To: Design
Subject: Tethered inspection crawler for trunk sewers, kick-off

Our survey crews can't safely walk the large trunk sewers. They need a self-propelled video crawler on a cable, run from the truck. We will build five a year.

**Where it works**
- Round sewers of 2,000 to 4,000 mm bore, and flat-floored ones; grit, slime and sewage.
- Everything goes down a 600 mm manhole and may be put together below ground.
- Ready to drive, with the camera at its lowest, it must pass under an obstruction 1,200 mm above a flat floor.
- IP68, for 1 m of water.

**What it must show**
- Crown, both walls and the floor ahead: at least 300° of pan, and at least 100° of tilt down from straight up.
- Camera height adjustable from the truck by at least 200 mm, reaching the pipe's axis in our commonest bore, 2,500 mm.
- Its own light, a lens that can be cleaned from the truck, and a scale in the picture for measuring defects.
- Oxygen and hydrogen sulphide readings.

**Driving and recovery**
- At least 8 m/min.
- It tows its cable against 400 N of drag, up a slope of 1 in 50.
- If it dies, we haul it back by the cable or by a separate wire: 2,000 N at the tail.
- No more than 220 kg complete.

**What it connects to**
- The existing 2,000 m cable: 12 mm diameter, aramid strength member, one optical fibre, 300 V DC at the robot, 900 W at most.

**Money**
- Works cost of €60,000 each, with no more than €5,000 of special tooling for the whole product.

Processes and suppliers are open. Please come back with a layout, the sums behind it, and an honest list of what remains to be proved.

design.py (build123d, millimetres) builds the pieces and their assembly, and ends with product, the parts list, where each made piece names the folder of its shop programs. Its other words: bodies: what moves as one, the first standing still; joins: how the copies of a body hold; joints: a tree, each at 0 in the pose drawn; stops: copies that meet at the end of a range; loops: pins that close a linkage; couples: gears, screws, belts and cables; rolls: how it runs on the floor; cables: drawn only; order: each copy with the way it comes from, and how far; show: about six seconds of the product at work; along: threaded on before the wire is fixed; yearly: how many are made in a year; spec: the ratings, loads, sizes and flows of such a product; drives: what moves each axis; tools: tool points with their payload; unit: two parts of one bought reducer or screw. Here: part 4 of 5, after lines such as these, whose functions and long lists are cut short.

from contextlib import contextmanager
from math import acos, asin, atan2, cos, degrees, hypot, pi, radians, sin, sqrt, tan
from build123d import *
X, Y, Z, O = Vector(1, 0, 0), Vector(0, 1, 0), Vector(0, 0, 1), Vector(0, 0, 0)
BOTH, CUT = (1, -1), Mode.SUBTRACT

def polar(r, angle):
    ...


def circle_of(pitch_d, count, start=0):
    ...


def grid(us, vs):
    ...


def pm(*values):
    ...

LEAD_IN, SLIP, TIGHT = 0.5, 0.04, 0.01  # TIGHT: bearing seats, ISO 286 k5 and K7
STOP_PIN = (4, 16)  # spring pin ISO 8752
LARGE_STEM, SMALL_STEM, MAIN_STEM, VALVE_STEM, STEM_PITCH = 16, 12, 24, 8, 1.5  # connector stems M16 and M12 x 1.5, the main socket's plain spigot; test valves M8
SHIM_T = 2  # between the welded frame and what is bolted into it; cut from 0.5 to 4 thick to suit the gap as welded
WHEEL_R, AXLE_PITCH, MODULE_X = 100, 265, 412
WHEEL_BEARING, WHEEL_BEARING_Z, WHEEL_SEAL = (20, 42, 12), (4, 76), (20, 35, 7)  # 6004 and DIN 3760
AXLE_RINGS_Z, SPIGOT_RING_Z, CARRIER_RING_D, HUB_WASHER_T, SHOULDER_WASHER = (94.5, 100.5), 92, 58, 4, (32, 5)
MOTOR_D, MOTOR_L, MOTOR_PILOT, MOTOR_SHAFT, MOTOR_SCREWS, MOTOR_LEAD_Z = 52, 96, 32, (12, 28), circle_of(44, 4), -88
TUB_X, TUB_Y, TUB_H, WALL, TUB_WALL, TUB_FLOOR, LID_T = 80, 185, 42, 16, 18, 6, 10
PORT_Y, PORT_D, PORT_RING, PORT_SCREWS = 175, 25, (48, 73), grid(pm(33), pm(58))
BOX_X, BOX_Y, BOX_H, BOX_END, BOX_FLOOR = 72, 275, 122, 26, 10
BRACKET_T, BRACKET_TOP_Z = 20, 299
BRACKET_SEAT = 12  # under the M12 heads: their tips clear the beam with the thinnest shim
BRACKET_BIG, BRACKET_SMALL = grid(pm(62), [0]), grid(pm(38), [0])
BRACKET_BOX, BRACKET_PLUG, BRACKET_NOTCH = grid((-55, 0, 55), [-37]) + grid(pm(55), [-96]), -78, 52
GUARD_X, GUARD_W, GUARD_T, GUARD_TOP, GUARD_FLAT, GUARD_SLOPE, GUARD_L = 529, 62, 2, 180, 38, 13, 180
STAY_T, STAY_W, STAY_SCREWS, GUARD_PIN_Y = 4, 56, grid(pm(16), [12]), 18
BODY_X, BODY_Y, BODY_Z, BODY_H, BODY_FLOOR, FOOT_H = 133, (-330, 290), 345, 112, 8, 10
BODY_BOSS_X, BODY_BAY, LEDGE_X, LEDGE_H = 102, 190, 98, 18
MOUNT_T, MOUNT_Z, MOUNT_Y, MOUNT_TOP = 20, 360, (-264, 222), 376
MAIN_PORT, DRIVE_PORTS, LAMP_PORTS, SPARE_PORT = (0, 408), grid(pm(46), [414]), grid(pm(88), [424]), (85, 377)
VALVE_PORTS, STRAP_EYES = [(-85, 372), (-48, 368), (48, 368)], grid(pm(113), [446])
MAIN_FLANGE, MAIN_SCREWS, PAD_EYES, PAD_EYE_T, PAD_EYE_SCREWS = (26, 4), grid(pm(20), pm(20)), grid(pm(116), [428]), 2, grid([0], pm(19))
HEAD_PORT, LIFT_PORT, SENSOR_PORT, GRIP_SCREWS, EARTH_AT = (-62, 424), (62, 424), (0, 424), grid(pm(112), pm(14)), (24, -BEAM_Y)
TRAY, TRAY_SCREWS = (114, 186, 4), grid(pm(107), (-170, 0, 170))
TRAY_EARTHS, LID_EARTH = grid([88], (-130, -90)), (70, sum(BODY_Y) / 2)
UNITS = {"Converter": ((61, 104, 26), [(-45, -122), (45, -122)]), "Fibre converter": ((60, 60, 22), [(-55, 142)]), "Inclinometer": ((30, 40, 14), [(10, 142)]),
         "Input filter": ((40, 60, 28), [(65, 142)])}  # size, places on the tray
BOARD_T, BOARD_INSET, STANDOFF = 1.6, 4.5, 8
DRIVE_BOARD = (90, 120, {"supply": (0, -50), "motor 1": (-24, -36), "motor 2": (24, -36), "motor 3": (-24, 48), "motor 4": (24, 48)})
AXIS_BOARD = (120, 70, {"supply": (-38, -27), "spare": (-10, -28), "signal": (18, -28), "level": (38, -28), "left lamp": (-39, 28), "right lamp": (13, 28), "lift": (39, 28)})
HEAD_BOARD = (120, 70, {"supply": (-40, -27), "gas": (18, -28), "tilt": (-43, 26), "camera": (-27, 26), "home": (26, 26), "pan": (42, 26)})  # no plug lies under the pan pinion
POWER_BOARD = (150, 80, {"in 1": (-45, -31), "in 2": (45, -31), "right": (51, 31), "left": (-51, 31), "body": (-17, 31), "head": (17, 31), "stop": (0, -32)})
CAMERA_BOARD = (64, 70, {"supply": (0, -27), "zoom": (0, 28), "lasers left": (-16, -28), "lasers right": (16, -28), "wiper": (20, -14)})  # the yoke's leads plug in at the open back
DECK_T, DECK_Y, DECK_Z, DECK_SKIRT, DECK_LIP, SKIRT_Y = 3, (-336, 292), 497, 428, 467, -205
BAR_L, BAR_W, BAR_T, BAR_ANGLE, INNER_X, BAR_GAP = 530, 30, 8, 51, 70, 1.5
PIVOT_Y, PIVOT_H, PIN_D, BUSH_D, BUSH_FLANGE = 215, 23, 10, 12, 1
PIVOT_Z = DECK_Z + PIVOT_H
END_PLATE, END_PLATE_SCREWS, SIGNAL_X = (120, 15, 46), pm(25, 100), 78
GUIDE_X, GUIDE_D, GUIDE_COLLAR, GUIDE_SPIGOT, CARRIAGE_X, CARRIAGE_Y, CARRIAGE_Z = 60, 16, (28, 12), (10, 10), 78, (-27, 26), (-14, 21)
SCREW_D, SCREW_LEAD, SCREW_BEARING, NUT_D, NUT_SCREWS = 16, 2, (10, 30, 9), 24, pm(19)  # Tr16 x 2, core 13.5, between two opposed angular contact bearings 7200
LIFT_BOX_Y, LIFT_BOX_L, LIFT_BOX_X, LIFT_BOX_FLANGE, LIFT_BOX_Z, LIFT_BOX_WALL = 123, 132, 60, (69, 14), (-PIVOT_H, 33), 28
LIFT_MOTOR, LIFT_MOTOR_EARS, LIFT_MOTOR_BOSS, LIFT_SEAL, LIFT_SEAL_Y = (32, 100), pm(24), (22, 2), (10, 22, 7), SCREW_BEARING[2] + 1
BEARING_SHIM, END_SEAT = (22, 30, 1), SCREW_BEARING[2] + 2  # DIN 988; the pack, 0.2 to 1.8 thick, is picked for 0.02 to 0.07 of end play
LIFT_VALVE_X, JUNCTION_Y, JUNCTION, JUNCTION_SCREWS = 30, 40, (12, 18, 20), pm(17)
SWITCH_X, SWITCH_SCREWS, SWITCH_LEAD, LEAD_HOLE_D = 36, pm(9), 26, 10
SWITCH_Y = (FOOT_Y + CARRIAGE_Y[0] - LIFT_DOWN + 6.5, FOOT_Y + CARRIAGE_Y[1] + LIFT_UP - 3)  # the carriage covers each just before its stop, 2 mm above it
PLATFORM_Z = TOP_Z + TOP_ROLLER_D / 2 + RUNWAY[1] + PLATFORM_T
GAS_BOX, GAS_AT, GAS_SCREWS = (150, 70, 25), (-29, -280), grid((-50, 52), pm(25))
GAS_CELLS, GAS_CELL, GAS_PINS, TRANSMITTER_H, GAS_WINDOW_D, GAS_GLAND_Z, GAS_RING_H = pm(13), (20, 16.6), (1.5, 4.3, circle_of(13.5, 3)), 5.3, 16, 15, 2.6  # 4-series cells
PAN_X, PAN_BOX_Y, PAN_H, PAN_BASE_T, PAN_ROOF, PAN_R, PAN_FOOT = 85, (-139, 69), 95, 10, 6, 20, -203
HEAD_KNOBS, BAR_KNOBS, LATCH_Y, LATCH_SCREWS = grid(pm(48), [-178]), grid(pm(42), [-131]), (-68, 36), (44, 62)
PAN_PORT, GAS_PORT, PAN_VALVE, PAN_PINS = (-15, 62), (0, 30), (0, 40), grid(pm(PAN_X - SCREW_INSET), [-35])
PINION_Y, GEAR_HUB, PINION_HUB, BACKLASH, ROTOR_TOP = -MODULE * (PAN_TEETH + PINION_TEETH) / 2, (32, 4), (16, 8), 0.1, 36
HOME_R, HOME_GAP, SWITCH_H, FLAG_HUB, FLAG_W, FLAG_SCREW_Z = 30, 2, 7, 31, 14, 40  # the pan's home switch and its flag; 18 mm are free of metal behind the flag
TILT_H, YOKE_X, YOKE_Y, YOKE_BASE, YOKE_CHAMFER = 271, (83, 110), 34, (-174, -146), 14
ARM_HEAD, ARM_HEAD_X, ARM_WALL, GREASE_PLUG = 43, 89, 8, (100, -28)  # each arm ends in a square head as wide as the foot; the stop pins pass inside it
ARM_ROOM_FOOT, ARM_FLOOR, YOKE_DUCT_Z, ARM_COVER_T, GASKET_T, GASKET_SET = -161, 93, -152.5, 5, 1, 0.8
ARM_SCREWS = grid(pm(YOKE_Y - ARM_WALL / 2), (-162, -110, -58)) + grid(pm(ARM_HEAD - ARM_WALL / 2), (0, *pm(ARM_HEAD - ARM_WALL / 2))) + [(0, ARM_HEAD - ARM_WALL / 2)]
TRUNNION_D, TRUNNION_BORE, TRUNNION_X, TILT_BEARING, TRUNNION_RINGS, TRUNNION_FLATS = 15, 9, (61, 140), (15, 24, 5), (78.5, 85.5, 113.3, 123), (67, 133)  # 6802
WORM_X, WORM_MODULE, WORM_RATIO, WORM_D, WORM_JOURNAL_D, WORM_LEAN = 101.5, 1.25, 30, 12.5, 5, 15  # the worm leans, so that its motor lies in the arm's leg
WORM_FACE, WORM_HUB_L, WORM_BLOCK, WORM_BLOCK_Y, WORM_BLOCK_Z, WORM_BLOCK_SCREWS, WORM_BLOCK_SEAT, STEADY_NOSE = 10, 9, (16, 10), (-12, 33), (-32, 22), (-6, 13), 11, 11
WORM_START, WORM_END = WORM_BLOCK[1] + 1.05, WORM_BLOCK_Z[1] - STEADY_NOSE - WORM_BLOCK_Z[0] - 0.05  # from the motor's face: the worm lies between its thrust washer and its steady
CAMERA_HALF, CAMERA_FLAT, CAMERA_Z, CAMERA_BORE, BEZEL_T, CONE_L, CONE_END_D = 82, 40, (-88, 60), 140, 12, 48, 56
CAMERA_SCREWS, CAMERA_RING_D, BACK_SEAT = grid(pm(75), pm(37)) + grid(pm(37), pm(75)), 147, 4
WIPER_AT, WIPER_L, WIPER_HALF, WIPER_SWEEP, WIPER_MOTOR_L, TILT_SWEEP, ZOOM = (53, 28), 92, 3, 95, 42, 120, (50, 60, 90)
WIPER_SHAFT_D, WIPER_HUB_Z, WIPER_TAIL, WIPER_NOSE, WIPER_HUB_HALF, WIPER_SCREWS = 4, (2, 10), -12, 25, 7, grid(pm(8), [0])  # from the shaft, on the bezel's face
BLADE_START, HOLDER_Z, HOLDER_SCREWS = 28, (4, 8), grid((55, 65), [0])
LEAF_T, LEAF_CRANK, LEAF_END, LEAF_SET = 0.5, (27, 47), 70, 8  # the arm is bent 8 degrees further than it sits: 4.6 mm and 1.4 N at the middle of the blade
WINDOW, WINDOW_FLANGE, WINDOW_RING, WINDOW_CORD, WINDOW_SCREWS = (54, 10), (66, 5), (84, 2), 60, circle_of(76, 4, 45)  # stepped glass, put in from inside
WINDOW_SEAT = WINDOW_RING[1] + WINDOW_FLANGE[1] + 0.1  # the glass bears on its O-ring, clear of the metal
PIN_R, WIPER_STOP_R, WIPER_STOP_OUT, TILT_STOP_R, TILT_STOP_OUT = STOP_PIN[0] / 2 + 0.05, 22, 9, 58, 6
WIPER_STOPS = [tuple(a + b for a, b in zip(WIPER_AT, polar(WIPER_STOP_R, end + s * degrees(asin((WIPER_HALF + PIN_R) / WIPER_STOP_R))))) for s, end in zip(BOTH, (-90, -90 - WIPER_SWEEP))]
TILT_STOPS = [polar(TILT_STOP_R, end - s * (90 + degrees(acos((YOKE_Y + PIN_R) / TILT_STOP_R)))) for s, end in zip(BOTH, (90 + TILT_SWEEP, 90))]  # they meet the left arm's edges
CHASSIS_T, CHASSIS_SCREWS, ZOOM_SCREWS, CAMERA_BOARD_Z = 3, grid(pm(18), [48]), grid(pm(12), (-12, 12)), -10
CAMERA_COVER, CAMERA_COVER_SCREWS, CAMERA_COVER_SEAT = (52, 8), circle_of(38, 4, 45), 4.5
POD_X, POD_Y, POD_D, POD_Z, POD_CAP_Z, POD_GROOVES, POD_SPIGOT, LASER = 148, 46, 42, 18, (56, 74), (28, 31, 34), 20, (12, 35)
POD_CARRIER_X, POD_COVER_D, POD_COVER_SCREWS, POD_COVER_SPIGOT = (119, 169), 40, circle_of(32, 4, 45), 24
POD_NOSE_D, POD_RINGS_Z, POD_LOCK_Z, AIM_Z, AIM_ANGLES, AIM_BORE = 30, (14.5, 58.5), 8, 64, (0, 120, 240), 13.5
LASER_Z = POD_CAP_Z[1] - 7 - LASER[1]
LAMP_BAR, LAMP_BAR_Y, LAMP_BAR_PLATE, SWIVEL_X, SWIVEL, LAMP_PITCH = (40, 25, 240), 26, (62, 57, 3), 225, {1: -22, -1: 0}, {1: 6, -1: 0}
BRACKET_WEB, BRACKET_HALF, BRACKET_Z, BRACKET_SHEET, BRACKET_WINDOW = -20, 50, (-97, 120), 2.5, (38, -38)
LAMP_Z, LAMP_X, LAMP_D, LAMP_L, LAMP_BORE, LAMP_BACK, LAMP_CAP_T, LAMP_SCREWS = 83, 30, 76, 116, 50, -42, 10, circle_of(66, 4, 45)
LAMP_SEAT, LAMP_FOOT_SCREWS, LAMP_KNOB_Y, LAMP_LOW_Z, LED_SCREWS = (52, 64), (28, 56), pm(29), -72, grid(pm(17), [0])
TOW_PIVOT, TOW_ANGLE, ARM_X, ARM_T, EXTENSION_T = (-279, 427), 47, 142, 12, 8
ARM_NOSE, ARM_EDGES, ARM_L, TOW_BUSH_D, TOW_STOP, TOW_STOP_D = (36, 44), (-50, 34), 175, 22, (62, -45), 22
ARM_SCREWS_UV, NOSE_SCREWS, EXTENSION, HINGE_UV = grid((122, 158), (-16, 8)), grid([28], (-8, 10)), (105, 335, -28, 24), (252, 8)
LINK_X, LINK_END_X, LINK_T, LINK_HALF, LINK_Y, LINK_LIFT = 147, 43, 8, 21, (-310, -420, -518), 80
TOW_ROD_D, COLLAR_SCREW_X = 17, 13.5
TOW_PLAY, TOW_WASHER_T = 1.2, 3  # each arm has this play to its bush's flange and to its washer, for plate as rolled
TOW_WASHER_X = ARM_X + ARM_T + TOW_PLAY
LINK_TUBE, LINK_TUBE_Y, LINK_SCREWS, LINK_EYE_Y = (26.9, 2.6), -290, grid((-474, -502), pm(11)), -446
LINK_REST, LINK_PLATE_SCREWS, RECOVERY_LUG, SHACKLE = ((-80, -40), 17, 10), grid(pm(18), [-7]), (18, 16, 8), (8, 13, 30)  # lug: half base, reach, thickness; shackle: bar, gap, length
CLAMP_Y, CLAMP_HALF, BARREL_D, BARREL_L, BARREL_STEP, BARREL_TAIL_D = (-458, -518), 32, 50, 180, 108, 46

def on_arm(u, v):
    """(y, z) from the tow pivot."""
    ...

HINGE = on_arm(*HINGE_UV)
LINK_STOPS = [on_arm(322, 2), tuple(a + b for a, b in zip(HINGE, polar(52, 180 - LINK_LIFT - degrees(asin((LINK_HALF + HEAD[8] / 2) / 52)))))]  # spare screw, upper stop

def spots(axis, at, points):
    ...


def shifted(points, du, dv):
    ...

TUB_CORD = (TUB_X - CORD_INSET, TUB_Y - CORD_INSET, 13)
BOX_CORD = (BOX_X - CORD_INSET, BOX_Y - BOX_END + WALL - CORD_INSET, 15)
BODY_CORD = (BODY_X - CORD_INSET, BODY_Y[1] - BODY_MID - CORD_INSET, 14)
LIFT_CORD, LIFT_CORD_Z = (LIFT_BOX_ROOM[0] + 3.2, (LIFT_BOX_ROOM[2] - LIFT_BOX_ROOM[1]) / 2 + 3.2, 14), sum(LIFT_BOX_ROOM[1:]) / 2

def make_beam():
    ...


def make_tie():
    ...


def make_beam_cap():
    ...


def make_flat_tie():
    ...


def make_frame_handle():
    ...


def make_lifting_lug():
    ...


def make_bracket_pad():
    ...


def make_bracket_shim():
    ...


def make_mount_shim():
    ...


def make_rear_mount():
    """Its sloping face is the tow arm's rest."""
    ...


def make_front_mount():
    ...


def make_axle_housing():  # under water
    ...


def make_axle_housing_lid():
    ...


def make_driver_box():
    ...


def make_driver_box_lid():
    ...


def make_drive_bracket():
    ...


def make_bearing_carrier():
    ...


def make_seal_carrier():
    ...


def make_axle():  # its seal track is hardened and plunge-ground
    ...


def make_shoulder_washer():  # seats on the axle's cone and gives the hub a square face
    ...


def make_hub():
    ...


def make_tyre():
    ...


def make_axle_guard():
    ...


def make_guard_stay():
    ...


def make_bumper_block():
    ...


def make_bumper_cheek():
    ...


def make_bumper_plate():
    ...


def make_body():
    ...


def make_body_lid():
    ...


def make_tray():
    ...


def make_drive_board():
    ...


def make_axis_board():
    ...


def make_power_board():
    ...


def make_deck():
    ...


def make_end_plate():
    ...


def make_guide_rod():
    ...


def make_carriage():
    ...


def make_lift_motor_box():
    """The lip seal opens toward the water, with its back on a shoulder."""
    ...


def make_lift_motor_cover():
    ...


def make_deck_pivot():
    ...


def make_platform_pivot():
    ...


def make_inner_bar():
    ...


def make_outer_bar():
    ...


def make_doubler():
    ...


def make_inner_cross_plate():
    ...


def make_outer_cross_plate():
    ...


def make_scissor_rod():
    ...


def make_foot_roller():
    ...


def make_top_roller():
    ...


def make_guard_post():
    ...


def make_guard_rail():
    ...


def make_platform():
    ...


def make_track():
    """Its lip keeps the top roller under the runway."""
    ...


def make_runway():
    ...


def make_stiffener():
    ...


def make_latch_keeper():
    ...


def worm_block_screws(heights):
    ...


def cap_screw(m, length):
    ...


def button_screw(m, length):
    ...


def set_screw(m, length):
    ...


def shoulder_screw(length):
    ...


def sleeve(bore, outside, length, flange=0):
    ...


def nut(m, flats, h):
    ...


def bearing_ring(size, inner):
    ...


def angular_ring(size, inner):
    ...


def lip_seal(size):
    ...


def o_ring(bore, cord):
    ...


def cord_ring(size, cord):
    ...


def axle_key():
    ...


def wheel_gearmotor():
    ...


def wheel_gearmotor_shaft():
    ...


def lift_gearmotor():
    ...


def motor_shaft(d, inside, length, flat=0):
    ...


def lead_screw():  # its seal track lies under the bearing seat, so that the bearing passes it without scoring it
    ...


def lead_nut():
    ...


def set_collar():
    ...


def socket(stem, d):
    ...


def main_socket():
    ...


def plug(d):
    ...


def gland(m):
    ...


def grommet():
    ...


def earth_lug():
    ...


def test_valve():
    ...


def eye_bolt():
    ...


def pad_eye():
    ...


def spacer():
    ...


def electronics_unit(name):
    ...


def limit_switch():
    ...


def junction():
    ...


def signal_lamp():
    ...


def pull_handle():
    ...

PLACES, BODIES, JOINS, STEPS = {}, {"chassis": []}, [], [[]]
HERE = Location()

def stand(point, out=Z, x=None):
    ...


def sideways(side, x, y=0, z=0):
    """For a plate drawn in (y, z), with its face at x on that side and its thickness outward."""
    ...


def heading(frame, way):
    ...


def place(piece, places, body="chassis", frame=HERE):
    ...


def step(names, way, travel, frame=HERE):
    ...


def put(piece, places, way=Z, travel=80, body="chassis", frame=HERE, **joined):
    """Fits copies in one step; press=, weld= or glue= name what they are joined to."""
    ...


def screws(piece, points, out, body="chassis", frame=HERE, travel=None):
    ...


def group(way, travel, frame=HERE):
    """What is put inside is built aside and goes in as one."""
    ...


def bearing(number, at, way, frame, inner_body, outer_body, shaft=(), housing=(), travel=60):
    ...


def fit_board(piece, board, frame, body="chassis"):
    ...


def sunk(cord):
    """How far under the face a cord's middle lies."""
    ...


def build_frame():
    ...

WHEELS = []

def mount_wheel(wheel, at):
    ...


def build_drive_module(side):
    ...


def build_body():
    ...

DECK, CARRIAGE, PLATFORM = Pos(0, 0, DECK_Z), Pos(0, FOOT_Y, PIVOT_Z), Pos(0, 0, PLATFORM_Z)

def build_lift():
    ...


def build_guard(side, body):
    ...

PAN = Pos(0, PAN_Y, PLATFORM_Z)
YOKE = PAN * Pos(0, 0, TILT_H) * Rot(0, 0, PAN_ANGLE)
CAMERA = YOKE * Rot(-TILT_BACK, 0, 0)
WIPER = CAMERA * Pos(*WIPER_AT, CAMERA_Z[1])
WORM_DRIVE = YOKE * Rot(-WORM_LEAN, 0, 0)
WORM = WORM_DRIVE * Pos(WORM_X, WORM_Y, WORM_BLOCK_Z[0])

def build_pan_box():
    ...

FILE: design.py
def build_camera(yoke):
    bezel, back, port = CAMERA * Pos(0, 0, CAMERA_Z[1]), CAMERA * stand((0, 0, CAMERA_Z[0]), -Z, X), CAMERA * stand((0, CAMERA_HALF, 0), Y, X)
    rings = [bearing(6802, sideways(s, ARM_FLOOR - TILT_BEARING[2]), X * s, YOKE, "camera", "yoke", housing=yoke)[0] for s in BOTH]
    with group(Z, 200):
        housing = put("Camera housing", CAMERA, body="camera")
        put("Stop pin", [stand(p, X) for p in spots("X", -CAMERA_HALF - TILT_STOP_OUT, TILT_STOPS)], -X, 20, "camera", CAMERA, press=housing)
        put("O-ring 145x2", Pos(0, 0, -sunk(2)), Z, 20, "camera", back)
    for side, piece, ring in zip(BOTH, ("Drive trunnion", "Cable trunnion"), rings):
        axis = CAMERA * sideways(side, 0)
        with group(Z, 90, axis):
            shaft = put(piece, axis, body="camera", press=ring)
            if side > 0:
                with group(Z, 60, axis):
                    wheel = put("Worm wheel", axis, body="camera")
                    put("Tilt clutch ring", Pos(0, 0, WORM_X - WORM_FACE / 2), Z, 20, "camera", axis, press=wheel + shaft)
            put("O-ring 12.5x1.5", [Pos(0, 0, z) for z in TRUNNION_RINGS], Z, 80, "camera", axis)
    screws("Set screw M4x8", [(x, 0, TRUNNION_D / 2 - 0.82 + 8) for x in pm(TRUNNION_FLATS[0])], Z, "camera", CAMERA)
    with group(X, 50, YOKE):
        put("Worm bracket", Pos(ARM_FLOOR, 0, WORM_BLOCK_Z[0]), body="yoke", frame=WORM_DRIVE)
        output = place("Tilt gearmotor shaft", WORM, "tilt worm")
        step(place("Tilt gearmotor", WORM, "yoke") + output, -Z, 60, WORM)
        put("Thrust washer", Pos(0, 0, WORM_BLOCK[1]), Z, 30, "yoke", WORM)
        put("Worm", Pos(0, 0, WORM_START), Z, 40, "tilt worm", WORM)
        screws("Set screw M3x4", [(0, 1.49 + 4, WORM_START + WORM_HUB_L / 2)], Y, "tilt worm", WORM)
        put("Worm steady", Pos(ARM_FLOOR, 0, WORM_BLOCK_Z[1]), Z, 20, "yoke", WORM_DRIVE)
    screws("Screw M3x16", spots("X", ARM_FLOOR + WORM_BLOCK_SEAT, worm_block_screws(WORM_BLOCK_Z)), X, "yoke", WORM_DRIVE)
    screws("Button screw M3x8", spots("Y", -ARM_HEAD, [GREASE_PLUG]), -Y, "yoke", YOKE)
    for side in BOTH:
        arm, carrier = YOKE * sideways(side, YOKE_X[1]), CAMERA * Rot(0, 0, 90 - 90 * side)
        put("Arm gasket", HERE, body="yoke", frame=arm)
        put("Arm cover", Pos(0, 0, GASKET_SET), body="yoke", frame=arm)
        screws("Button screw M3x12", spots("Z", GASKET_SET + ARM_COVER_T, ARM_SCREWS), Z, "yoke", arm)
        with group(X, 60, carrier):
            put("Pod carrier", carrier, body="camera")
            for s in BOTH:
                pod = carrier * Pos(POD_X, s * POD_Y, 0)
                with group(Z, 40, pod):
                    put("Laser pod", pod, body="camera")
                    put("Laser module", Pos(0, 0, LASER_Z), body="camera", frame=pod)
                    for angle in AIM_ANGLES:
                        screws("Set screw M3x8", [(LASER[0] / 2 - 0.035 + 8, 0, AIM_Z)], X, "camera", pod * Rot(0, 0, angle))
                    put("O-ring 27.5x1.5", Pos(0, 0, POD_RINGS_Z[1]), Z, 20, "camera", pod)
                    with group(Z, 30, pod):
                        cap = put("Pod cap", pod, body="camera")
                        put("Pod window", Pos(0, 0, POD_CAP_Z[1] - 5), -Z, 30, "camera", pod, glue=cap)
                    screws("Set screw M3x6", [((SLIP - POD_NOSE_D) / 2 + 0.01 - 6, 0, AIM_Z)], -X, "camera", pod)
                    put("O-ring 17.5x1.5", Pos(0, 0, POD_RINGS_Z[0]), -Z, 20, "camera", pod)
                screws("Set screw M6x6", [(POD_X + 4, s * (POD_Y + POD_D / 2), 0)], Y * s, "camera", carrier)
            screws("Set screw M3x8", spots("X", POD_X + (POD_SPIGOT - SLIP) / 2 + 8, grid(pm(POD_Y), [POD_LOCK_Z])), X, "camera", carrier)
        screws("Set screw M4x16", [(TRUNNION_FLATS[1], 0, TRUNNION_D / 2 - 0.82 + 16)], Z, "camera", carrier)
        cover = carrier * sideways(1, POD_CARRIER_X[1])
        with group(Z, 30, cover):
            put("Pod carrier cover", cover, body="camera")
            put("O-ring 21.5x1.5", Pos(0, 0, -3.5), -Z, 20, "camera", cover)
        screws("Button screw M3x8", spots("X", POD_CARRIER_X[1] + 3, POD_COVER_SCREWS), X, "camera", carrier)
    put("O-ring 145x2", Pos(0, 0, -sunk(2)), Z, 10, "camera", bezel)
    with group(Z, 130, bezel):
        front = put("Bezel", bezel, body="camera")
        put("Stop pin", [Pos(*p, BEZEL_T + WIPER_STOP_OUT - STOP_PIN[1]) for p in WIPER_STOPS], Z, 20, "camera", bezel, press=front)
        put("O-ring 58x2", Pos(0, 0, WINDOW_SEAT + sunk(2)), -Z, 20, "camera", bezel)
        put("Window", Pos(0, 0, WINDOW_RING[1]), -Z, 20, "camera", bezel)
        put("Window ring", HERE, -Z, 20, "camera", bezel)
        screws("Screw M3x8", spots("Z", 0, WINDOW_SCREWS), -Z, "camera", bezel)
        put("O-ring 10x1.5", Pos(0, 0, sunk(1.5)), -Z, 20, "camera", WIPER)
        arm = WIPER * Pos(0, 0, BEZEL_T) * Rot(0, 0, -90)
        step(place("Wiper gearmotor", WIPER, "camera") + place("Wiper gearmotor shaft", arm * Pos(0, 0, -BEZEL_T), "wiper"), -Z, 60, CAMERA)
        with group(Z, 30, arm):
            put("Wiper hub", arm, body="wiper")
            put("Wiper arm", HERE, Z, 20, "wiper", arm)
            screws("Button screw M3x8", spots("Z", WIPER_HUB_Z[1] + LEAF_T, WIPER_SCREWS), Z, "wiper", arm)
            holder = put("Blade holder", HERE, -Z, 20, "wiper", arm)
            screws("Button screw M3x4", spots("Z", HOLDER_Z[1] + LEAF_T, HOLDER_SCREWS), Z, "wiper", arm)
            put("Wiper blade", Pos(0, 0, HOLDER_Z[0]), -Z, 20, "wiper", arm, glue=holder)
        screws("Set screw M3x6", [(0, WIPER_SHAFT_D / 2 - 0.51 + 6, sum(WIPER_HUB_Z) / 2)], Y, "wiper", arm)
        with group(-Z, 80, CAMERA):
            put("Camera chassis", CAMERA, body="camera")
            put("Zoom block", HERE, -Y, 60, "camera", CAMERA)
            screws("Screw M3x8", spots("Y", ZOOM[1] / 2 + CHASSIS_T, ZOOM_SCREWS), Y, "camera", CAMERA)
        screws("Screw M4x8", spots("Z", -CHASSIS_T, CHASSIS_SCREWS), -Z, "camera", bezel)
        board = fit_board("Camera board", CAMERA_BOARD, CAMERA * stand((0, ZOOM[1] / 2 + CHASSIS_T, CAMERA_BOARD_Z), Y, -X), "camera")
    screws("Screw M4x16", spots("Z", 8, CAMERA_SCREWS), Z, "camera", bezel)
    # The supply and laser leads are plugged in through the open back, which is then closed; the camera is run level for its screws.
    STEPS[-1].append({"put": place("Camera back", back, "camera"), "path": [heading(back, Z * 1.5), heading(CAMERA, -Y * 180)]})
    for way in (Y, -Y):
        points = [p for p in spots("Z", BACK_SEAT, CAMERA_SCREWS) if p.dot(way) > 0]
        STEPS[-1].append({"put": place("Screw M4x12", [Pos(p) for p in points], "camera", back), "path": [heading(back, Z * 25), heading(back, way * 120)]})
    with group(Z, 30, port):
        put("Camera cover", port, body="camera")
        put("O-ring 21.5x1.5", Pos(0, 0, -3.5), -Z, 20, "camera", port)
    screws("Screw M3x10", spots("Z", CAMERA_COVER_SEAT, CAMERA_COVER_SCREWS), Z, "camera", port)
    return board


LAMP_BAR_TOP = Pos(0, LAMP_BAR_Y, PLATFORM_Z + PAN_H)
SWIVELS = {s: LAMP_BAR_TOP * Pos(s * SWIVEL_X, 0, 0) * Rot(0, 0, 90 - 90 * s + SWIVEL[s]) for s in BOTH}
AIMS = {s: SWIVELS[s] * Pos(0, 0, LAMP_Z) * Rot(s * LAMP_PITCH[s], 0, 0) for s in BOTH}
LAMPS = {s: AIMS[s] * stand((LAMP_X, s * LAMP_BACK, 0), Y * s, X) for s in BOTH}


def build_lamp(side, body):
    bracket, lamp = SWIVELS[side], LAMPS[side]
    back, foot = lamp * Rot(180, 0, 0), AIMS[side] * sideways(1, BRACKET_WEB)
    with group(X, 120, SWIVELS[side] * Rot(0, 0, -SWIVEL[side])):
        sheet = put("Lamp bracket", HERE, body=body, frame=bracket)
        put("Weld nut M8", Pos(0, 0, BRACKET_SHEET), Z, 20, body, bracket, weld=sheet)
    put("Swivel knob", stand((0, 0, -LAMP_BAR[1]), -Z), -Z, 50, body, bracket)
    with group(X, 60, bracket):
        put("Lamp body", lamp, body=body)
        put("Lamp foot", foot, heading(bracket, -X), 30, body)
        screws("Screw M4x12", spots("Z", LAMP_X - BRACKET_WEB - LAMP_D / 2 + 1 - 7.5, [(LAMP_BACK + z, 0) for z in LAMP_FOOT_SCREWS]), -Z, body, foot)
        put("LED module", Pos(0, 0, LAMP_SEAT[1]), body=body, frame=lamp)
        screws("Screw M3x8", spots("Z", LAMP_SEAT[1] + 3, LED_SCREWS), Z, body, lamp, 60)
        put("O-ring 53x1.5", Pos(0, 0, LAMP_L - 4.6), body=body, frame=lamp)
        put("Lamp glass", Pos(0, 0, LAMP_L - 4), body=body, frame=lamp)
        put("Lamp ring", Pos(0, 0, LAMP_L), body=body, frame=lamp)
        screws("Screw M3x10", spots("Z", LAMP_L + 4, LAMP_SCREWS), Z, body, lamp)
        with group(Z, 40, back):
            put("Lamp back", back, body=body)
            put("O-ring 47x2", Pos(0, 0, -3.5), -Z, 20, body, back)
            put("Small socket", Pos(0, 0, LAMP_CAP_T), body=body, frame=back)
        screws("Screw M3x10", spots("Z", 4, LAMP_SCREWS), Z, body, back)
        put("Small plug", Pos(0, 0, LAMP_CAP_T), body=body, frame=back)
    put("Lamp knob", [stand((BRACKET_WEB - BRACKET_SHEET, y, 0), -X) for y in LAMP_KNOB_Y], -X, 30, body, AIMS[side])


TOW, LINK = Pos(0, *TOW_PIVOT), Pos(0, *TOW_PIVOT) * Pos(0, *HINGE)
BARREL = LINK * stand((0, CLAMP_Y[0], 0), -Y, X)
RECOVERY = LINK * Pos(LINK_END_X + LINK_T / 2 + RECOVERY_LUG[1], LINK_EYE_Y, 0)

def build_bail():
    plate = lambda side, x, t: stand((side * (x + t / 2) - t / 2, 0, 0), X, Y)
    cap, hinge_x = BARREL * Pos(0, 0, -10) * Rot(180, 0, 0), ARM_X - EXTENSION_T
    for side in BOTH:
        with group(X * side, 60):
            put("Tow arm", plate(side, ARM_X, ARM_T), body="tow arms", frame=TOW)
            extension = put("Tow extension", plate(side, hinge_x, EXTENSION_T), -X * side, body="tow arms", frame=TOW)
            put("Link rest", plate(side, ARM_X, LINK_REST[2]), X * side, body="tow arms", frame=LINK, weld=extension)
            screws("Screw M8x20", spots("X", side * (ARM_X + ARM_T), [on_arm(*uv) for uv in ARM_SCREWS_UV]), X * side, "tow arms", TOW)
            screws("Screw M6x12", spots("X", side * (ARM_X + ARM_T), NOSE_SCREWS), X * side, "tow arms", TOW)
            screws("Screw M8x10", spots("X", side * ARM_X, LINK_STOPS), X * side, "tow arms", TOW)
            put("Tow bush", sideways(side, BODY_X), -X * side, frame=TOW)
        put("Tow washer", sideways(side, TOW_WASHER_X), X * side, frame=TOW)
        put("Stop sleeve", sideways(side, BODY_X, *polar(*TOW_STOP)), X * side, frame=TOW)
        screws("Screw M12x40", [(side * (TOW_WASHER_X + TOW_WASHER_T), 0, 0), (side * (ARM_X + ARM_T + 4), *polar(*TOW_STOP))], X * side, frame=TOW)
    put("Tow rod", stand(O, X), -Y, 120, "tow arms", LINK)
    with group(-Y, 160):
        tube = put("Link tube", Pos(0, LINK_TUBE_Y, 0), body="tow link", frame=LINK)
        put("Link collar", stand((0, LINK_TUBE_Y, 0), X, Y), X, 180, "tow link", LINK)
        bars = []
        for side in BOTH:
            bars += put("Link bar", Rot(0, 90 - 90 * side, 0), X * side, body="tow link", frame=LINK, weld=tube)
            put("Link gusset", stand((side * (LINK_X - LINK_T / 2), LINK_TUBE_Y + LINK_TUBE[0] / 2, 2 * side), -Z * side, -X * side), body="tow link", frame=LINK, weld=tube + bars[-1:])
        for way in (Z, -Z):
            put("Link plate", stand(Y * (LINK_Y[1] - 4) + way * LINK_HALF, way, X), way, body="tow link", frame=LINK, weld=bars)
        lug = put("Recovery lug", Pos(LINK_END_X + LINK_T / 2, LINK_EYE_Y, 0), X, body="tow link", frame=LINK, weld=bars[:1])
        screws("Screw M5x8", spots("Z", LINK_HALF + 3, shifted(LINK_PLATE_SCREWS, 0, LINK_Y[1] - 4)), Z, "tow link", LINK)
        screws("Set screw M6x12", [(COLLAR_SCREW_X, LINK_TUBE_Y - LINK_TUBE[0] / 2 - 12, 0)], -Y, "tow link", LINK)
        for side, bar in zip(BOTH, bars):
            put("Plain bush", sideways(side, LINK_X - LINK_T / 2), X * side, body="tow link", frame=LINK, press=[bar])
        with group(-Y, 160):
            barrel = put("Termination barrel", BARREL, body="tow link")
            put("Termination clamp", Pos(0, CLAMP_Y[0], 0), -Y, 200, "tow link", LINK)
            screws("Set screw M6x6", [(0, sum(CLAMP_Y) / 2, 0.05 - BARREL_D / 2 - 6)], -Z, "tow link", LINK)
            put("Bend guard", Pos(0, 0, BARREL_L), body="tow link", frame=BARREL, press=barrel)
            with group(Z, 40, cap):
                put("Termination cap", cap, body="tow link")
                put("O-ring 37x2", Pos(0, 0, -3.5), -Z, 20, "tow link", cap)
                put("Gland M16", Pos(0, 0, 5), body="tow link", frame=cap)
            screws("Screw M3x10", spots("Z", 5, circle_of(49, 4, 45)), Z, "tow link", cap)
        for side in BOTH:
            screws("Screw M8x16", spots("X", side * (LINK_END_X + LINK_T / 2), LINK_SCREWS), X * side, "tow link", LINK)
        put("Shackle", RECOVERY, heading(LINK, X), 60, "tow link", linked=lug)
    for side in BOTH:
        put("Washer M10", sideways(side, hinge_x + 18), X * side, 20, "tow arms", LINK)
        put("Shoulder screw 10x20", sideways(side, hinge_x), X * side, 50, "tow arms", LINK)


build_frame()
DRIVE_BOARDS = {}
for side in BOTH:
    with group(-Z, 120):
        ends, DRIVE_BOARDS[side] = build_drive_module(side)
    for end in ends:
        put("Bracket shim", stand((0, BOX_Y - SHIM_T, BRACKET_TOP_Z), Y, -X), Z, 60, frame=end)
        screws("Screw M12x25", spots("Y", BOX_Y + BRACKET_SEAT, shifted(BRACKET_BIG, 0, BRACKET_TOP_Z)), Y, frame=end)
        put("Washer M10", [stand(p, Y) for p in spots("Y", BOX_Y + BRACKET_T, shifted(BRACKET_SMALL, 0, BRACKET_TOP_Z))], Y, frame=end)
        screws("Screw M10x35", spots("Y", BOX_Y + BRACKET_T + 2, shifted(BRACKET_SMALL, 0, BRACKET_TOP_Z)), Y, frame=end)
    put("Large plug", stand((0, BOX_Y, BRACKET_TOP_Z + BRACKET_PLUG), Y), Y, frame=ends[0])
for wheel, at, motor in WHEELS:
    mount_wheel(wheel, at)
with group(Z, 100):
    POWER_AT, BODY_AXIS_AT = build_body()
for side in BOTH:
    put("Mount shim", [sideways(side, BODY_X, y, MOUNT_Z) for y in MOUNT_Y], Z, 130)
    screws("Screw M12x40", spots("X", side * (BODY_X + SHIM_T + MOUNT_T), grid(MOUNT_Y, [MOUNT_Z])), X * side)
with group(Z, 120):
    build_lift()
for side, name in zip(BOTH, ("right guard", "left guard")):
    build_guard(side, name)
with group(Z, 60):
    gas_box = put("Gas sensor box", Pos(*GAS_AT, 0), body="platform", frame=PLATFORM)
    put("Gland M12", stand((0, GAS_AT[1] + GAS_BOX[1] / 2, GAS_GLAND_Z), Y), Y, 30, "platform", PLATFORM)
    for piece, x in zip(("Oxygen cell", "Hydrogen sulphide cell"), GAS_CELLS):
        well = PLATFORM * Pos(x, GAS_AT[1], 0)
        sockets = put("Gas transmitter", Pos(0, 0, GAS_CELL[1]), -Z, 30, "platform", well, glue=gas_box)  # potted, so that a spent cell pulls out of it
        put(piece, HERE, -Z, 30, "platform", well, press=sockets)
        put("O-ring 20x2", Pos(0, 0, GAS_RING_H / 2), -Z, 10, "platform", well)
screws("Screw M3x20", spots("Z", 17, shifted(GAS_SCREWS, *GAS_AT)), Z, "platform", PLATFORM)
with group(Z, 100):
    HEAD_AT, yoke = build_pan_box()
    CAMERA_AT = build_camera(yoke)
put("Head knob", [Pos(*p, PAN_BASE_T) for p in HEAD_KNOBS], body="platform", frame=PAN)
for side in BOTH:
    put("Draw latch", [sideways(side, PAN_X, y) for y in LATCH_Y], X * side, body="platform", frame=PAN)
    screws("Screw M4x10", spots("X", side * (PAN_X + 4), grid(LATCH_Y, LATCH_SCREWS)), X * side, "platform", PAN)
with group(-Y, 120):
    bar = put("Lamp bar", Pos(0, 0, -LAMP_BAR[1] / 2), body="platform", frame=LAMP_BAR_TOP)
    put("Lamp bar plate", HERE, body="platform", frame=LAMP_BAR_TOP, weld=bar)
    for side in BOTH:
        put("Crush sleeve", Pos(side * SWIVEL_X, 0, 2 - LAMP_BAR[1]), X * side, 40, "platform", LAMP_BAR_TOP, weld=bar)
    for side, name in zip(BOTH, ("right lamp", "left lamp")):
        build_lamp(side, name)
put("Bar knob", [Pos(*p, PAN_H + LAMP_BAR_PLATE[2]) for p in BAR_KNOBS], Z, 20, "platform", PAN)
build_bail()
for piece, points in (("Main plug", [MAIN_PORT]), ("Large plug", DRIVE_PORTS), ("Small plug", LAMP_PORTS), ("Blanking plug", [SPARE_PORT])):
    put(piece, [stand(p, -Y) for p in spots("Y", BODY_Y[0], points)], -Y, 40)
for piece, point in (("Large plug", HEAD_PORT), ("Small plug", LIFT_PORT), ("Small plug", SENSOR_PORT)):
    put(piece, [stand(p, Y) for p in spots("Y", BODY_Y[1], [point])], Y, 40)
put("Large plug", stand((-PAN_X, *PAN_PORT), -X), -X, 40, "platform", PAN)
put("Small plug", stand((GAS_PORT[0], PAN_BOX_Y[0], GAS_PORT[1]), -Y), -Y, 40, "platform", PAN)


# A bulkhead socket's cores pass its hole as bare crimp contacts, which are then latched into the plug's housing inside the box.
CABLES = []
LARGE_D, SMALL_D, MAIN_D = 36, 28, 44  # connector shells
PLUG_L = lambda d: 2.3 * d


def at(frame, *point):
    return (frame * Pos(*point)).position


def terminal(board, layout, name):
    return at(board, *layout[2][name], 0)


def entry(body, point, way):
    return [body, [round(v, 2) for v in point], [round(v, 4) for v in Vector(way).normalized()]]


def loose(stops, first, last):
    """A free lead through (body, point), leaving and arriving in the given directions."""
    points = [Vector(p) for _, p in stops]
    ways = [first, *((b - a).normalized() + (c - b).normalized() for a, b, c in zip(points, points[1:], points[2:])), last]
    return [entry(body, p, w) for (body, _), p, w in zip(stops, points, ways)]


def laid(body, corners, r):
    """A lead in straight runs, with bends of radius r."""
    points = [Vector(p) for p in corners]
    way = [entry(body, points[0], points[1] - points[0])]
    for a, b, c in zip(points, points[1:], points[2:]):
        before, after = (b - a).normalized(), (c - b).normalized()
        cut = r * tan(radians(before.get_angle(after)) / 2)
        way += [entry(body, b - before * cut, before), entry(body, b + after * cut, after)]
    way.append(entry(body, points[-1], points[-1] - points[-2]))
    return [w for w, before in zip(way, [None] + way) if not before or (Vector(w[1]) - Vector(before[1])).length > 0.5]


def lead(d, *runs, finish="black rubber"):
    CABLES.append({"d": d, "finish": finish, "through": [stop for run in runs for stop in run]})


def pair(d, body, corners, r, apart):
    """A red and a black core side by side."""
    for s, finish in zip(BOTH, ("red rubber", "black rubber")):
        lead(d, laid(body, [Vector(p) + apart * s / 2 for p in corners], r), finish=finish)


def on(body, *points):
    return [(body, p) for p in points]


def arch(d, body, a, b, z, finish="black rubber"):
    """From one upright terminal up to z, across, and down onto another."""
    lead(d, laid(body, [a, (a.X, a.Y, z), (b.X, b.Y, z), b], 3.3 * d), finish=finish)


def outer_leads():
    rear = lambda port, d: (port[0], BODY_Y[0] - PLUG_L(d), port[1])
    front = lambda port, d: (port[0], BODY_Y[1] + PLUG_L(d), port[1])
    module = lambda side: (side * MODULE_X, -BOX_Y - PLUG_L(LARGE_D), BRACKET_TOP_Z + BRACKET_PLUG)
    lamp = lambda side: at(LAMPS[side], 0, 0, -LAMP_CAP_T - PLUG_L(SMALL_D))
    lead(12, laid("tow link", [at(BARREL, 0, 0, 60), at(BARREL, 0, 0, BARREL_L + 200)], 0), finish="orange rubber")
    lead(10, loose(on("tow link", at(BARREL, 0, 0, -8), at(BARREL, 0, 0, -45), (25, -790, 198), (75, -715, 176), (105, -640, 178), (88, -590, 204), (42, -622, 240), (14, -705, 282))
                   + on("chassis", (2, -762, 350), (0, -757, 412), (0, -680, 434), (0, -540, 414), rear(MAIN_PORT, MAIN_D)), Y, Y), finish="#d8321a rubber")
    lead(13, loose(on("chassis", rear(DRIVE_PORTS[0], LARGE_D), (42, -540, 402), (26, -680, 416), (16, -745, 402), (22, -760, 350), (75, -757, 296), (170, -735, 262), (270, -698, 234), (355, -615, 229),
                      (404, -470, 222), module(1)), -Y, Y))
    lead(13, loose(on("chassis", rear(DRIVE_PORTS[1], LARGE_D), (-42, -540, 408), (-24, -680, 428), (-15, -750, 412), (-34, -756, 362), (-120, -700, 296), (-255, -640, 212), (-375, -560, 212),
                      (-410, -450, 221), module(-1)), -Y, Y))
    lead(46, laid("chassis", [(0, -746, 414), (0, -762, 384)], 0), finish="yellow rubber")
    lead(9, loose(on("right lamp", lamp(1)) + on("platform", (165, -180, 1112), (120, -240, 1050), (49, -342, 962)) + on("chassis", (-8, -368, 892), (-54, -356, 814), (-40, -338, 735), (17, -350, 669), (72, -372, 594),
                  (86, -425, 520), (88, -462, 458), (88, -435, 425), rear(LAMP_PORTS[0], SMALL_D)), heading(LAMPS[1], -Z), Y))
    lead(9, loose(on("left lamp", lamp(-1)) + on("platform", (-222, -155, 1105), (-140, -262, 1040), (-72, -336, 975)) + on("chassis", (-30, -350, 878), (-24, -346, 800), (-42, -358, 735), (-78, -384, 682), (-129, -420, 634),
                  (-162, -452, 569), (-150, -470, 495), (-105, -452, 436), rear(LAMP_PORTS[1], SMALL_D)), heading(LAMPS[-1], -Z), Y))
    lead(14, loose(on("platform", at(PAN, -PAN_X - PLUG_L(LARGE_D), *PAN_PORT), (-222, 178, 985), (-200, 170, 895)) + on("chassis", (-180, 90, 800), (-178, -60, 735), (-178, -150, 700), (-178, -120, 640), (-178, 0, 632),
                   (-176, 120, 560), (-172, 290, 490), (-150, 420, 445), (-85, 430, 425), front(HEAD_PORT, LARGE_D)), -X, -Y))
    lead(6, loose(on("chassis", (0, LIFT_BOX_Y + LIFT_BOX_WALL + LIFT_MOTOR[1], PIVOT_Z), (0, 300, PIVOT_Z), (30, 370, 500), (60, 402, 455), (62, 385, 427), front(LIFT_PORT, SMALL_D)), Y, -Y))
    eyes = [(x, BODY_Y[1] + 13.5, z) for x, z in STRAP_EYES]
    lead(8, loose(on("chassis", eyes[0], (0, BODY_Y[1] + 30, 446), eyes[1]), -X, -X))
    eyes = [(x, BODY_Y[0] - 8, z) for x, z in PAD_EYES]
    lead(8, loose(on("chassis", eyes[0], (84, BODY_Y[0] - 18, 448), (0, BODY_Y[0] - 30, 446), (-84, BODY_Y[0] - 18, 448), eyes[1]), Vector(-1, -0.2, 0.9), Vector(-1, 0.2, -0.9)))
    eye = at(RECOVERY, 0, -SHACKLE[2], 0)
    lead(5, loose(on("tow link", eye + Y * 3 + X * 7, eye + Vector(8, -30, -4), eye + Vector(14, -110, -26), eye + Vector(22, -300, -28)), -Y, -Y), finish="stainless steel")  # recovery wire


def module_leads(side):
    board, x = DRIVE_BOARDS[side], side * MODULE_X
    for (wheel, frame, _), name in zip(WHEELS[2 - 2 * side:], ("motor 1", "motor 2", "motor 4", "motor 3")):
        motor, end = at(frame, 0, 0, MOTOR_LEAD_Z), terminal(board, DRIVE_BOARD, name)
        s = 1 if motor.Y > 0 else -1
        way = s if abs(motor.Y) < AXLE_PITCH else -s
        up = Vector(x + (5 if end.X > x else -5), s * PORT_Y, motor.Z)
        lead(4, laid("chassis", [motor + Y * way * 24, up, up + Z * 112, (end.X, end.Y, up.Z + 112), end], 13))
    start, end = Vector(x, WALL + 2 - BOX_Y, BRACKET_TOP_Z + BRACKET_PLUG), terminal(board, DRIVE_BOARD, "supply")
    lead(8, laid("chassis", [start, (x, end.Y, start.Z), end], 28), finish="red rubber")


def body_leads():
    power, axis = lambda name: terminal(POWER_AT, POWER_BOARD, name), lambda name: terminal(BODY_AXIS_AT, AXIS_BOARD, name)
    tray = BODY_Z + LEDGE_H + TRAY[2]
    top = lambda name, k=0, dx=0, dy=0: Vector(UNITS[name][1][k][0] + dx, UNITS[name][1][k][1] + dy, tray + UNITS[name][0][2])

    def from_port(d, port, y, end, finish="black rubber", z=None):
        inward = 1 if y < 0 else -1
        start = Vector(port[0], y + inward * (WALL + 2), port[1])
        lead(d, laid("chassis", [start, start + Y * inward * 30, (end.X, end.Y, z or port[1]), end], 3.3 * d), finish=finish)

    from_port(5, (MAIN_PORT[0] + 4, MAIN_PORT[1]), BODY_Y[0], top("Input filter", dx=-8, dy=-18), "red rubber", 446)
    from_port(2, (MAIN_PORT[0] - 4, MAIN_PORT[1]), BODY_Y[0], top("Fibre converter", dx=18, dy=-18), "yellow rubber", 444)
    for k, name in enumerate(("in 1", "in 2")):
        arch(4, "chassis", top("Input filter", dx=4 + 8 * k, dy=-22 + 10 * k), top("Converter", k, 14, -36), 432 + 6 * k, "red rubber")
        arch(5, "chassis", top("Converter", k, 0, 30), power(name), 413, "red rubber")
    for port, name in zip(DRIVE_PORTS, ("right", "left")):
        from_port(6, port, BODY_Y[0], power(name), "red rubber", 425)
    from_port(6, HEAD_PORT, BODY_Y[1], power("head"), "red rubber", 420)  # 24 V, bus and video
    arch(3, "chassis", power("body"), axis("supply"), 398, "red rubber")
    arch(4, "chassis", top("Fibre converter", dy=-10), power("stop"), 408)  # fused 24 V, run line, bus and video
    arch(2, "chassis", top("Inclinometer"), axis("level"), 396)
    from_port(4, LIFT_PORT, BODY_Y[1], axis("lift"))
    for port, name in zip(LAMP_PORTS, ("right lamp", "left lamp")):
        from_port(3, port, BODY_Y[0], axis(name), z=440)
    from_port(4, SENSOR_PORT, BODY_Y[1], axis("signal"), z=412)
    spare, end = Vector(SPARE_PORT[0], BODY_Y[0] + WALL + 2, SPARE_PORT[1]), axis("spare")  # the blanked socket, for an accessory
    lead(3, laid("chassis", [spare, spare + Y * 25, (spare.X, spare.Y + 85, 432), (spare.X, -40, 432), (end.X, end.Y, 432), end], 10))
    earth, lug = Vector(MAIN_PORT[0], BODY_Y[0] + WALL + 2, MAIN_PORT[1] - 6), Vector(EARTH_AT[0], EARTH_AT[1] - 16, BODY_Z + BODY_FLOOR + 2.5)
    lead(3, laid("chassis", [earth, earth + Y * 18, lug - Y * 24, lug], 9.2), finish="green rubber")
    near, far = [Vector(x, y + s * 16, tray + 2.5) for (x, y), s in zip(TRAY_EARTHS, (-1, 1))]
    lid = Vector(LID_EARTH[0] + 16, LID_EARTH[1], BODY_Z + BODY_H - 2.5)
    lead(3, laid("chassis", [lug + Z * 1.5, lug + Vector(0, -22, 1.5), (near.X, lug.Y - 22, near.Z), near], 9.2), finish="green rubber")
    lead(3, laid("chassis", [far, far + Y * 24, (104, 60, 400), (104, 60, 440), (104, lid.Y, lid.Z), lid], 9.2), finish="green rubber")  # long enough to lay the lid aside
    z, sensor_plug = DECK_Z - 18, Vector(SENSOR_PORT[0], BODY_Y[1] + PLUG_L(SMALL_D), SENSOR_PORT[1])
    starts = [[(SWITCH_X, y + 6, DECK_Z + 3), (SWITCH_X, y + SWITCH_LEAD, DECK_Z + 6), (SWITCH_X, y + SWITCH_LEAD + 2, z)] for y in SWITCH_Y]
    starts.append([(SIGNAL_X, DECK_Y[0] + END_PLATE[1] / 2, h) for h in (DECK_Z + END_PLATE[2] - 8, z)])
    for x, start in zip((0, 7, -7), starts):  # limit switches and signal lamp, under the deck into the junction
        lead(3, laid("chassis", [*start, (x, -10, z), (x, JUNCTION_Y - JUNCTION[1], z)], 9.2))
    lead(6, laid("chassis", [(0, JUNCTION_Y + JUNCTION[1], z), (0, sensor_plug.Y + 30, z), sensor_plug + Y * 30, sensor_plug], 19))


def head_leads():
    head, camera = lambda name: terminal(HEAD_AT, HEAD_BOARD, name), lambda name: terminal(CAMERA_AT, CAMERA_BOARD, name)
    pan, yoke, cam = [lambda *p, f=f: at(f, *p) for f in (PAN, YOKE, CAMERA)]
    above = lambda p, z, dy=0: Vector(p.X, p.Y + dy, PLATFORM_Z + z)
    lead(4, laid("platform", [pan(WALL + 2 - PAN_X, *PAN_PORT), pan(-52, *PAN_PORT), above(head("supply"), PAN_PORT[1]), head("supply")], 13), finish="red rubber")  # 24 V, bus and video
    lead(3, laid("platform", [pan(56, PINION_Y - 12, 72), pan(56, PINION_Y - 34, 72), pan(56, PINION_Y - 34, 46), above(head("pan"), 46), head("pan")], 9.2))
    for name, turn in (("tilt", 190), ("camera", 220)):
        lead(2, laid("platform", [head(name), above(head(name), 38), above(head(name), 38, 16), pan(*polar(44, turn), 18), pan(*polar(11, turn), 18)], 6.5))  # low, under the home flag's path
    switch = PAN_BASE_T + STANDOFF + 3
    lead(2, laid("platform", [pan(0, HOME_R + 6, switch), pan(0, HOME_R + 16, switch), pan(48, HOME_R + 16, switch), pan(48, -40, 40), above(head("home"), 40), head("home")], 6.5))
    gas, gas_plug = Vector(0, GAS_AT[1], PLATFORM_Z + GAS_GLAND_Z), pan(GAS_PORT[0], PAN_BOX_Y[0] - PLUG_L(SMALL_D), GAS_PORT[1])
    lead(5, laid("platform", [gas + Y * 14, gas + Y * 100, gas_plug - Y * 30, gas_plug], 16))
    for x in GAS_CELLS:
        lead(1.5, laid("platform", [gas + Y * 14, gas + Vector(x / 4, 0, 2.5)], 0))
    lead(3, laid("platform", [pan(GAS_PORT[0], PAN_BOX_Y[0] + WALL + 2, GAS_PORT[1]), pan(0, -90, 32), pan(6, -90, 56), above(head("gas"), 56), head("gas")], 9.2))
    rotor = PAN_BASE_T + ROTOR_TOP - TILT_H
    lead(3, laid("yoke", [yoke(2.5, 0, rotor), yoke(2.5, 0, YOKE_DUCT_Z), yoke(WORM_X, 0, YOKE_DUCT_Z), at(WORM, 0, 0, -80), at(WORM, 0, 0, -58)], 9.2))
    out = Vector(heading(CAMERA, Y))
    for s, finish in zip(BOTH, ("red rubber", "black rubber")):  # 24 V and return, each with a screened pair for bus or video
        y, end = s * 1.1, camera("supply") + Vector(heading(CAMERA, X)) * s * 1.5
        lead(2, laid("yoke", [yoke(-2.5, y, rotor), yoke(-2.5, y, YOKE_DUCT_Z), yoke(-WORM_X, y, YOKE_DUCT_Z), yoke(-WORM_X, 18 + y, -100), yoke(-WORM_X, y - 16, -62), yoke(-WORM_X, y - 8, -42)], 8),
             laid("camera", [cam(-WORM_X, y, -14), cam(-WORM_X, y, 0), cam(-42 - y, y, 0), cam(-42 - y, 52, -20 + y), end + out * 11, end], 8), finish=finish)
    lead(2, laid("camera", [camera("zoom"), camera("zoom") + out * 16, cam(0, 57, -56), cam(0, 12, -58), cam(0, 12, -44)], 6.5))
    wiper = [camera("wiper"), camera("wiper") + out * 10, cam(40, 42, -10), cam(*WIPER_AT, -2), cam(*WIPER_AT, CAMERA_Z[1] - WIPER_MOTOR_L)]
    pair(1.2, "camera", wiper, 6.5, Vector(heading(CAMERA, X + Z)))
    lead(1.5, laid("camera", [p + Vector(heading(CAMERA, Z - X)) * 2 for p in wiper], 6.5))  # its encoder
    for side, name in zip(BOTH, ("lasers left", "lasers right")):
        for s in BOTH:
            end = camera(name) + Vector(heading(CAMERA, X)) * (s * 2)
            pair(0.8, "camera", [end, end + out * 11, cam(side * 37, 53, -38 + s * 1.5), cam(side * 37, s * 1.5, 2.6), cam(side * (POD_X + 4), s * 1.5, 2.6), cam(side * (POD_X + 4), s * 14, 0),
                                 cam(side * (POD_X + 3), s * POD_Y, 0), cam(side * POD_X, s * POD_Y, LASER_Z)], 4, Vector(heading(CAMERA, X + Y + Z)) * 0.55)
    for side, body in zip(BOTH, ("right lamp", "left lamp")):
        lead(3, laid(body, [at(LAMPS[side], 0, 0, WALL + 2 - LAMP_CAP_T), at(LAMPS[side], 0, 0, LAMP_SEAT[1])], 0))


outer_leads()
for side in BOTH:
    module_leads(side)
body_leads()
head_leads()


def copies(piece, shape):
    return [where * shape for where in PLACES[piece]]


if __name__ == "__main__":
    assembly = Compound(children=[
        *copies("Beam", make_beam()),  # Beam
        *copies("Tie", make_tie()),  # Tie
        *copies("Flat tie", make_flat_tie()),  # Flat tie
        *copies("Frame handle", make_frame_handle()),  # Frame handle
        *copies("Beam cap", make_beam_cap()),  # Beam cap
        *copies("Lifting lug", make_lifting_lug()),  # Lifting lug
        *copies("Bracket pad", make_bracket_pad()),  # Bracket pad
        *copies("Rear mount", make_rear_mount()),  # Rear mount
        *copies("Front mount", make_front_mount()),  # Front mount
        *copies("Driver box", make_driver_box()),  # Driver box
        *copies("Axle housing", make_axle_housing()),  # Axle housing
        *copies("Wheel gearmotor", wheel_gearmotor()),  # Wheel gearmotor
        *copies("Wheel gearmotor shaft", wheel_gearmotor_shaft()),  # Wheel gearmotor shaft
        *copies("Screw M4x20", cap_screw(4, 20)),  # Screw M4x20
        *copies("O-ring 56x2", o_ring(56, 2)),  # O-ring 56x2
        *copies("Bearing carrier", make_bearing_carrier()),  # Bearing carrier
        *copies("Axle", make_axle()),  # Axle
        *copies("Bearing 6004 inner", bearing_ring(WHEEL_BEARING, True)),  # Bearing 6004 inner
        *copies("Bearing 6004 outer", bearing_ring(WHEEL_BEARING, False)),  # Bearing 6004 outer
        *copies("Seal carrier", make_seal_carrier()),  # Seal carrier
        *copies("O-ring 39x2", o_ring(39, 2)),  # O-ring 39x2
        *copies("O-ring 20x2.5", o_ring(20, 2.5)),  # O-ring 20x2.5
        *copies("Lip seal 20x35x7", lip_seal(WHEEL_SEAL)),  # Lip seal 20x35x7
        *copies("Screw M4x30", cap_screw(4, 30)),  # Screw M4x30
        *copies("Screw M6x25", cap_screw(6, 25)),  # Screw M6x25
        *copies("Axle housing seal", cord_ring(TUB_CORD, 3)),  # Axle housing seal
        *copies("Axle housing lid", make_axle_housing_lid()),  # Axle housing lid
        *copies("Screw M5x12", cap_screw(5, 12)),  # Screw M5x12
        *copies("Port seal", cord_ring((*PORT_RING, 14), 3)),  # Port seal
        *copies("Guard stay", make_guard_stay()),  # Guard stay
        *copies("Weld nut M6", nut(6, 11, 5)),  # Weld nut M6
        *copies("Screw M6x12", cap_screw(6, 12)),  # Screw M6x12
        *copies("Screw M8x20", cap_screw(8, 20)),  # Screw M8x20
        *copies("Spacer", spacer()),  # Spacer
        *copies("Drive board", make_drive_board()),  # Drive board
        *copies("Screw M3x6", cap_screw(3, 6)),  # Screw M3x6
        *copies("Driver box seal", cord_ring(BOX_CORD, 3)),  # Driver box seal
        *copies("Driver box lid", make_driver_box_lid()),  # Driver box lid
        *copies("Large socket", socket(LARGE_STEM, LARGE_D)),  # Large socket
        *copies("Test valve", test_valve()),  # Test valve
        *copies("Drive bracket", make_drive_bracket()),  # Drive bracket
        *copies("Washer M10", sleeve(10.5, 20, 2)),  # Washer M10
        *copies("Screw M10x35", cap_screw(10, 35)),  # Screw M10x35
        *copies("Bumper block", make_bumper_block()),  # Bumper block
        *copies("Screw M8x40", cap_screw(8, 40)),  # Screw M8x40
        *copies("Bumper plate", make_bumper_plate()),  # Bumper plate
        *copies("Bumper cheek", make_bumper_cheek()),  # Bumper cheek
        *copies("Eye bolt", eye_bolt()),  # Eye bolt
        *copies("Screw M8x16", cap_screw(8, 16)),  # Screw M8x16
        *copies("Axle guard", make_axle_guard()),  # Axle guard
        *copies("Spring pin", sleeve(2.4, 4.1, STAY_T + GUARD_T)),  # Spring pin
        *copies("Bracket shim", make_bracket_shim()),  # Bracket shim
        *copies("Screw M12x25", cap_screw(12, 25)),  # Screw M12x25
        *copies("Large plug", plug(LARGE_D)),  # Large plug
        *copies("Shoulder washer", make_shoulder_washer()),  # Shoulder washer
        *copies("Key", axle_key()),  # Key
        *copies("Hub", make_hub()),  # Hub
        *copies("Tyre", make_tyre()),  # Tyre
        *copies("Hub washer", sleeve(8.4, 23, HUB_WASHER_T)),  # Hub washer
        *copies("Body", make_body()),  # Body
        *copies("Earth lug", earth_lug()),  # Earth lug
        *copies("Screw M5x10", cap_screw(5, 10)),  # Screw M5x10
        *copies("Tray", make_tray()),  # Tray
        *copies("Screw M5x8", cap_screw(5, 8)),  # Screw M5x8
        *copies("Screw M5x6", cap_screw(5, 6)),  # Screw M5x6
        *copies("Converter", electronics_unit("Converter")),  # Converter
        *copies("Screw M4x8", cap_screw(4, 8)),  # Screw M4x8
        *copies("Fibre converter", electronics_unit("Fibre converter")),  # Fibre converter
        *copies("Inclinometer", electronics_unit("Inclinometer")),  # Inclinometer
        *copies("Input filter", electronics_unit("Input filter")),  # Input filter

        *copies("Power board", make_power_board()),  # Power board
        *copies("Axis board", make_axis_board()),  # Axis board
        *copies("Main socket", main_socket()),  # Main socket
        *copies("Pad eye", pad_eye()),  # Pad eye
        *copies("Small socket", socket(SMALL_STEM, SMALL_D)),  # Small socket
        *copies("Pull handle", pull_handle()),  # Pull handle
        *copies("Body seal", cord_ring(BODY_CORD, 3)),  # Body seal
        *copies("Body lid", make_body_lid()),  # Body lid
        *copies("Mount shim", make_mount_shim()),  # Mount shim
        *copies("Deck", make_deck()),  # Deck
        *copies("Grommet", grommet()),  # Grommet
        *copies("Limit switch", limit_switch()),  # Limit switch
        *copies("Screw M3x8", cap_screw(3, 8)),  # Screw M3x8
        *copies("Junction", junction()),  # Junction
        *copies("Lift motor box", make_lift_motor_box()),  # Lift motor box
        *copies("O-ring 10x2", o_ring(10, 2)),  # O-ring 10x2
        *copies("Lip seal 10x22x7", lip_seal(LIFT_SEAL)),  # Lip seal 10x22x7
        *copies("Bearing 7200 inner", angular_ring(SCREW_BEARING, True)),  # Bearing 7200 inner
        *copies("Bearing 7200 outer", angular_ring(SCREW_BEARING, False)),  # Bearing 7200 outer
        *copies("Lift gearmotor", lift_gearmotor()),  # Lift gearmotor
        *copies("Lift gearmotor shaft", motor_shaft(6, 11.8, 17, 13)),  # Lift gearmotor shaft
        *copies("Screw M4x12", cap_screw(4, 12)),  # Screw M4x12
        *copies("Lift motor seal", cord_ring(LIFT_CORD, 2)),  # Lift motor seal
        *copies("Lift motor cover", make_lift_motor_cover()),  # Lift motor cover
        *copies("Screw M4x16", cap_screw(4, 16)),  # Screw M4x16
        *copies("Gland M12", gland(12)),  # Gland M12
        *copies("Guide rod", make_guide_rod()),  # Guide rod
        *copies("Set collar", set_collar()),  # Set collar
        *copies("Set screw M6x6", set_screw(6, 6)),  # Set screw M6x6
        *copies("Carriage", make_carriage()),  # Carriage
        *copies("Guide bush", sleeve(GUIDE_D + 0.08, GUIDE_D + 2.04, 40)),  # Guide bush
        *copies("Lead screw", lead_screw()),  # Lead screw
        *copies("Lead nut", lead_nut()),  # Lead nut
        *copies("Screw M5x16", cap_screw(5, 16)),  # Screw M5x16
        *copies("End plate", make_end_plate()),  # End plate
        *copies("Bearing shim", sleeve(BEARING_SHIM[0], BEARING_SHIM[1] - 0.1, BEARING_SHIM[2])),  # Bearing shim
        *copies("Signal lamp", signal_lamp()),  # Signal lamp
        *copies("Screw M6x20", cap_screw(6, 20)),  # Screw M6x20
        *copies("Deck pivot", make_deck_pivot()),  # Deck pivot
        *copies("Long flanged bush", sleeve(PIN_D + 0.04, BUSH_D + 0.04, 20, 18)),  # Long flanged bush
        *copies("Outer bar", make_outer_bar()),  # Outer bar
        *copies("Outer cross plate", make_outer_cross_plate()),  # Outer cross plate
        *copies("Doubler", make_doubler()),  # Doubler
        *copies("Flanged bush", sleeve(PIN_D + 0.04, BUSH_D + 0.04, BAR_T, 18)),  # Flanged bush
        *copies("Inner bar", make_inner_bar()),  # Inner bar
        *copies("Inner cross plate", make_inner_cross_plate()),  # Inner cross plate
        *copies("Scissor rod", make_scissor_rod()),  # Scissor rod
        *copies("Shoulder screw 10x25", shoulder_screw(25)),  # Shoulder screw 10x25
        *copies("Top roller", make_top_roller()),  # Top roller
        *copies("Foot roller", make_foot_roller()),  # Foot roller
        *copies("Shoulder screw 10x30", shoulder_screw(30)),  # Shoulder screw 10x30
        *copies("Platform", make_platform()),  # Platform
        *copies("Runway", make_runway()),  # Runway
        *copies("Track", make_track()),  # Track
        *copies("Stiffener", make_stiffener()),  # Stiffener
        *copies("Weld nut M8", nut(8, 14, 6.5)),  # Weld nut M8
        *copies("Latch keeper", make_latch_keeper()),  # Latch keeper
        *copies("Platform pivot", make_platform_pivot()),  # Platform pivot
        *copies("Button screw M6x12", button_screw(6, 12)),  # Button screw M6x12
        *copies("Guard rail", make_guard_rail()),  # Guard rail
        *copies("Guard post", make_guard_post()),  # Guard post
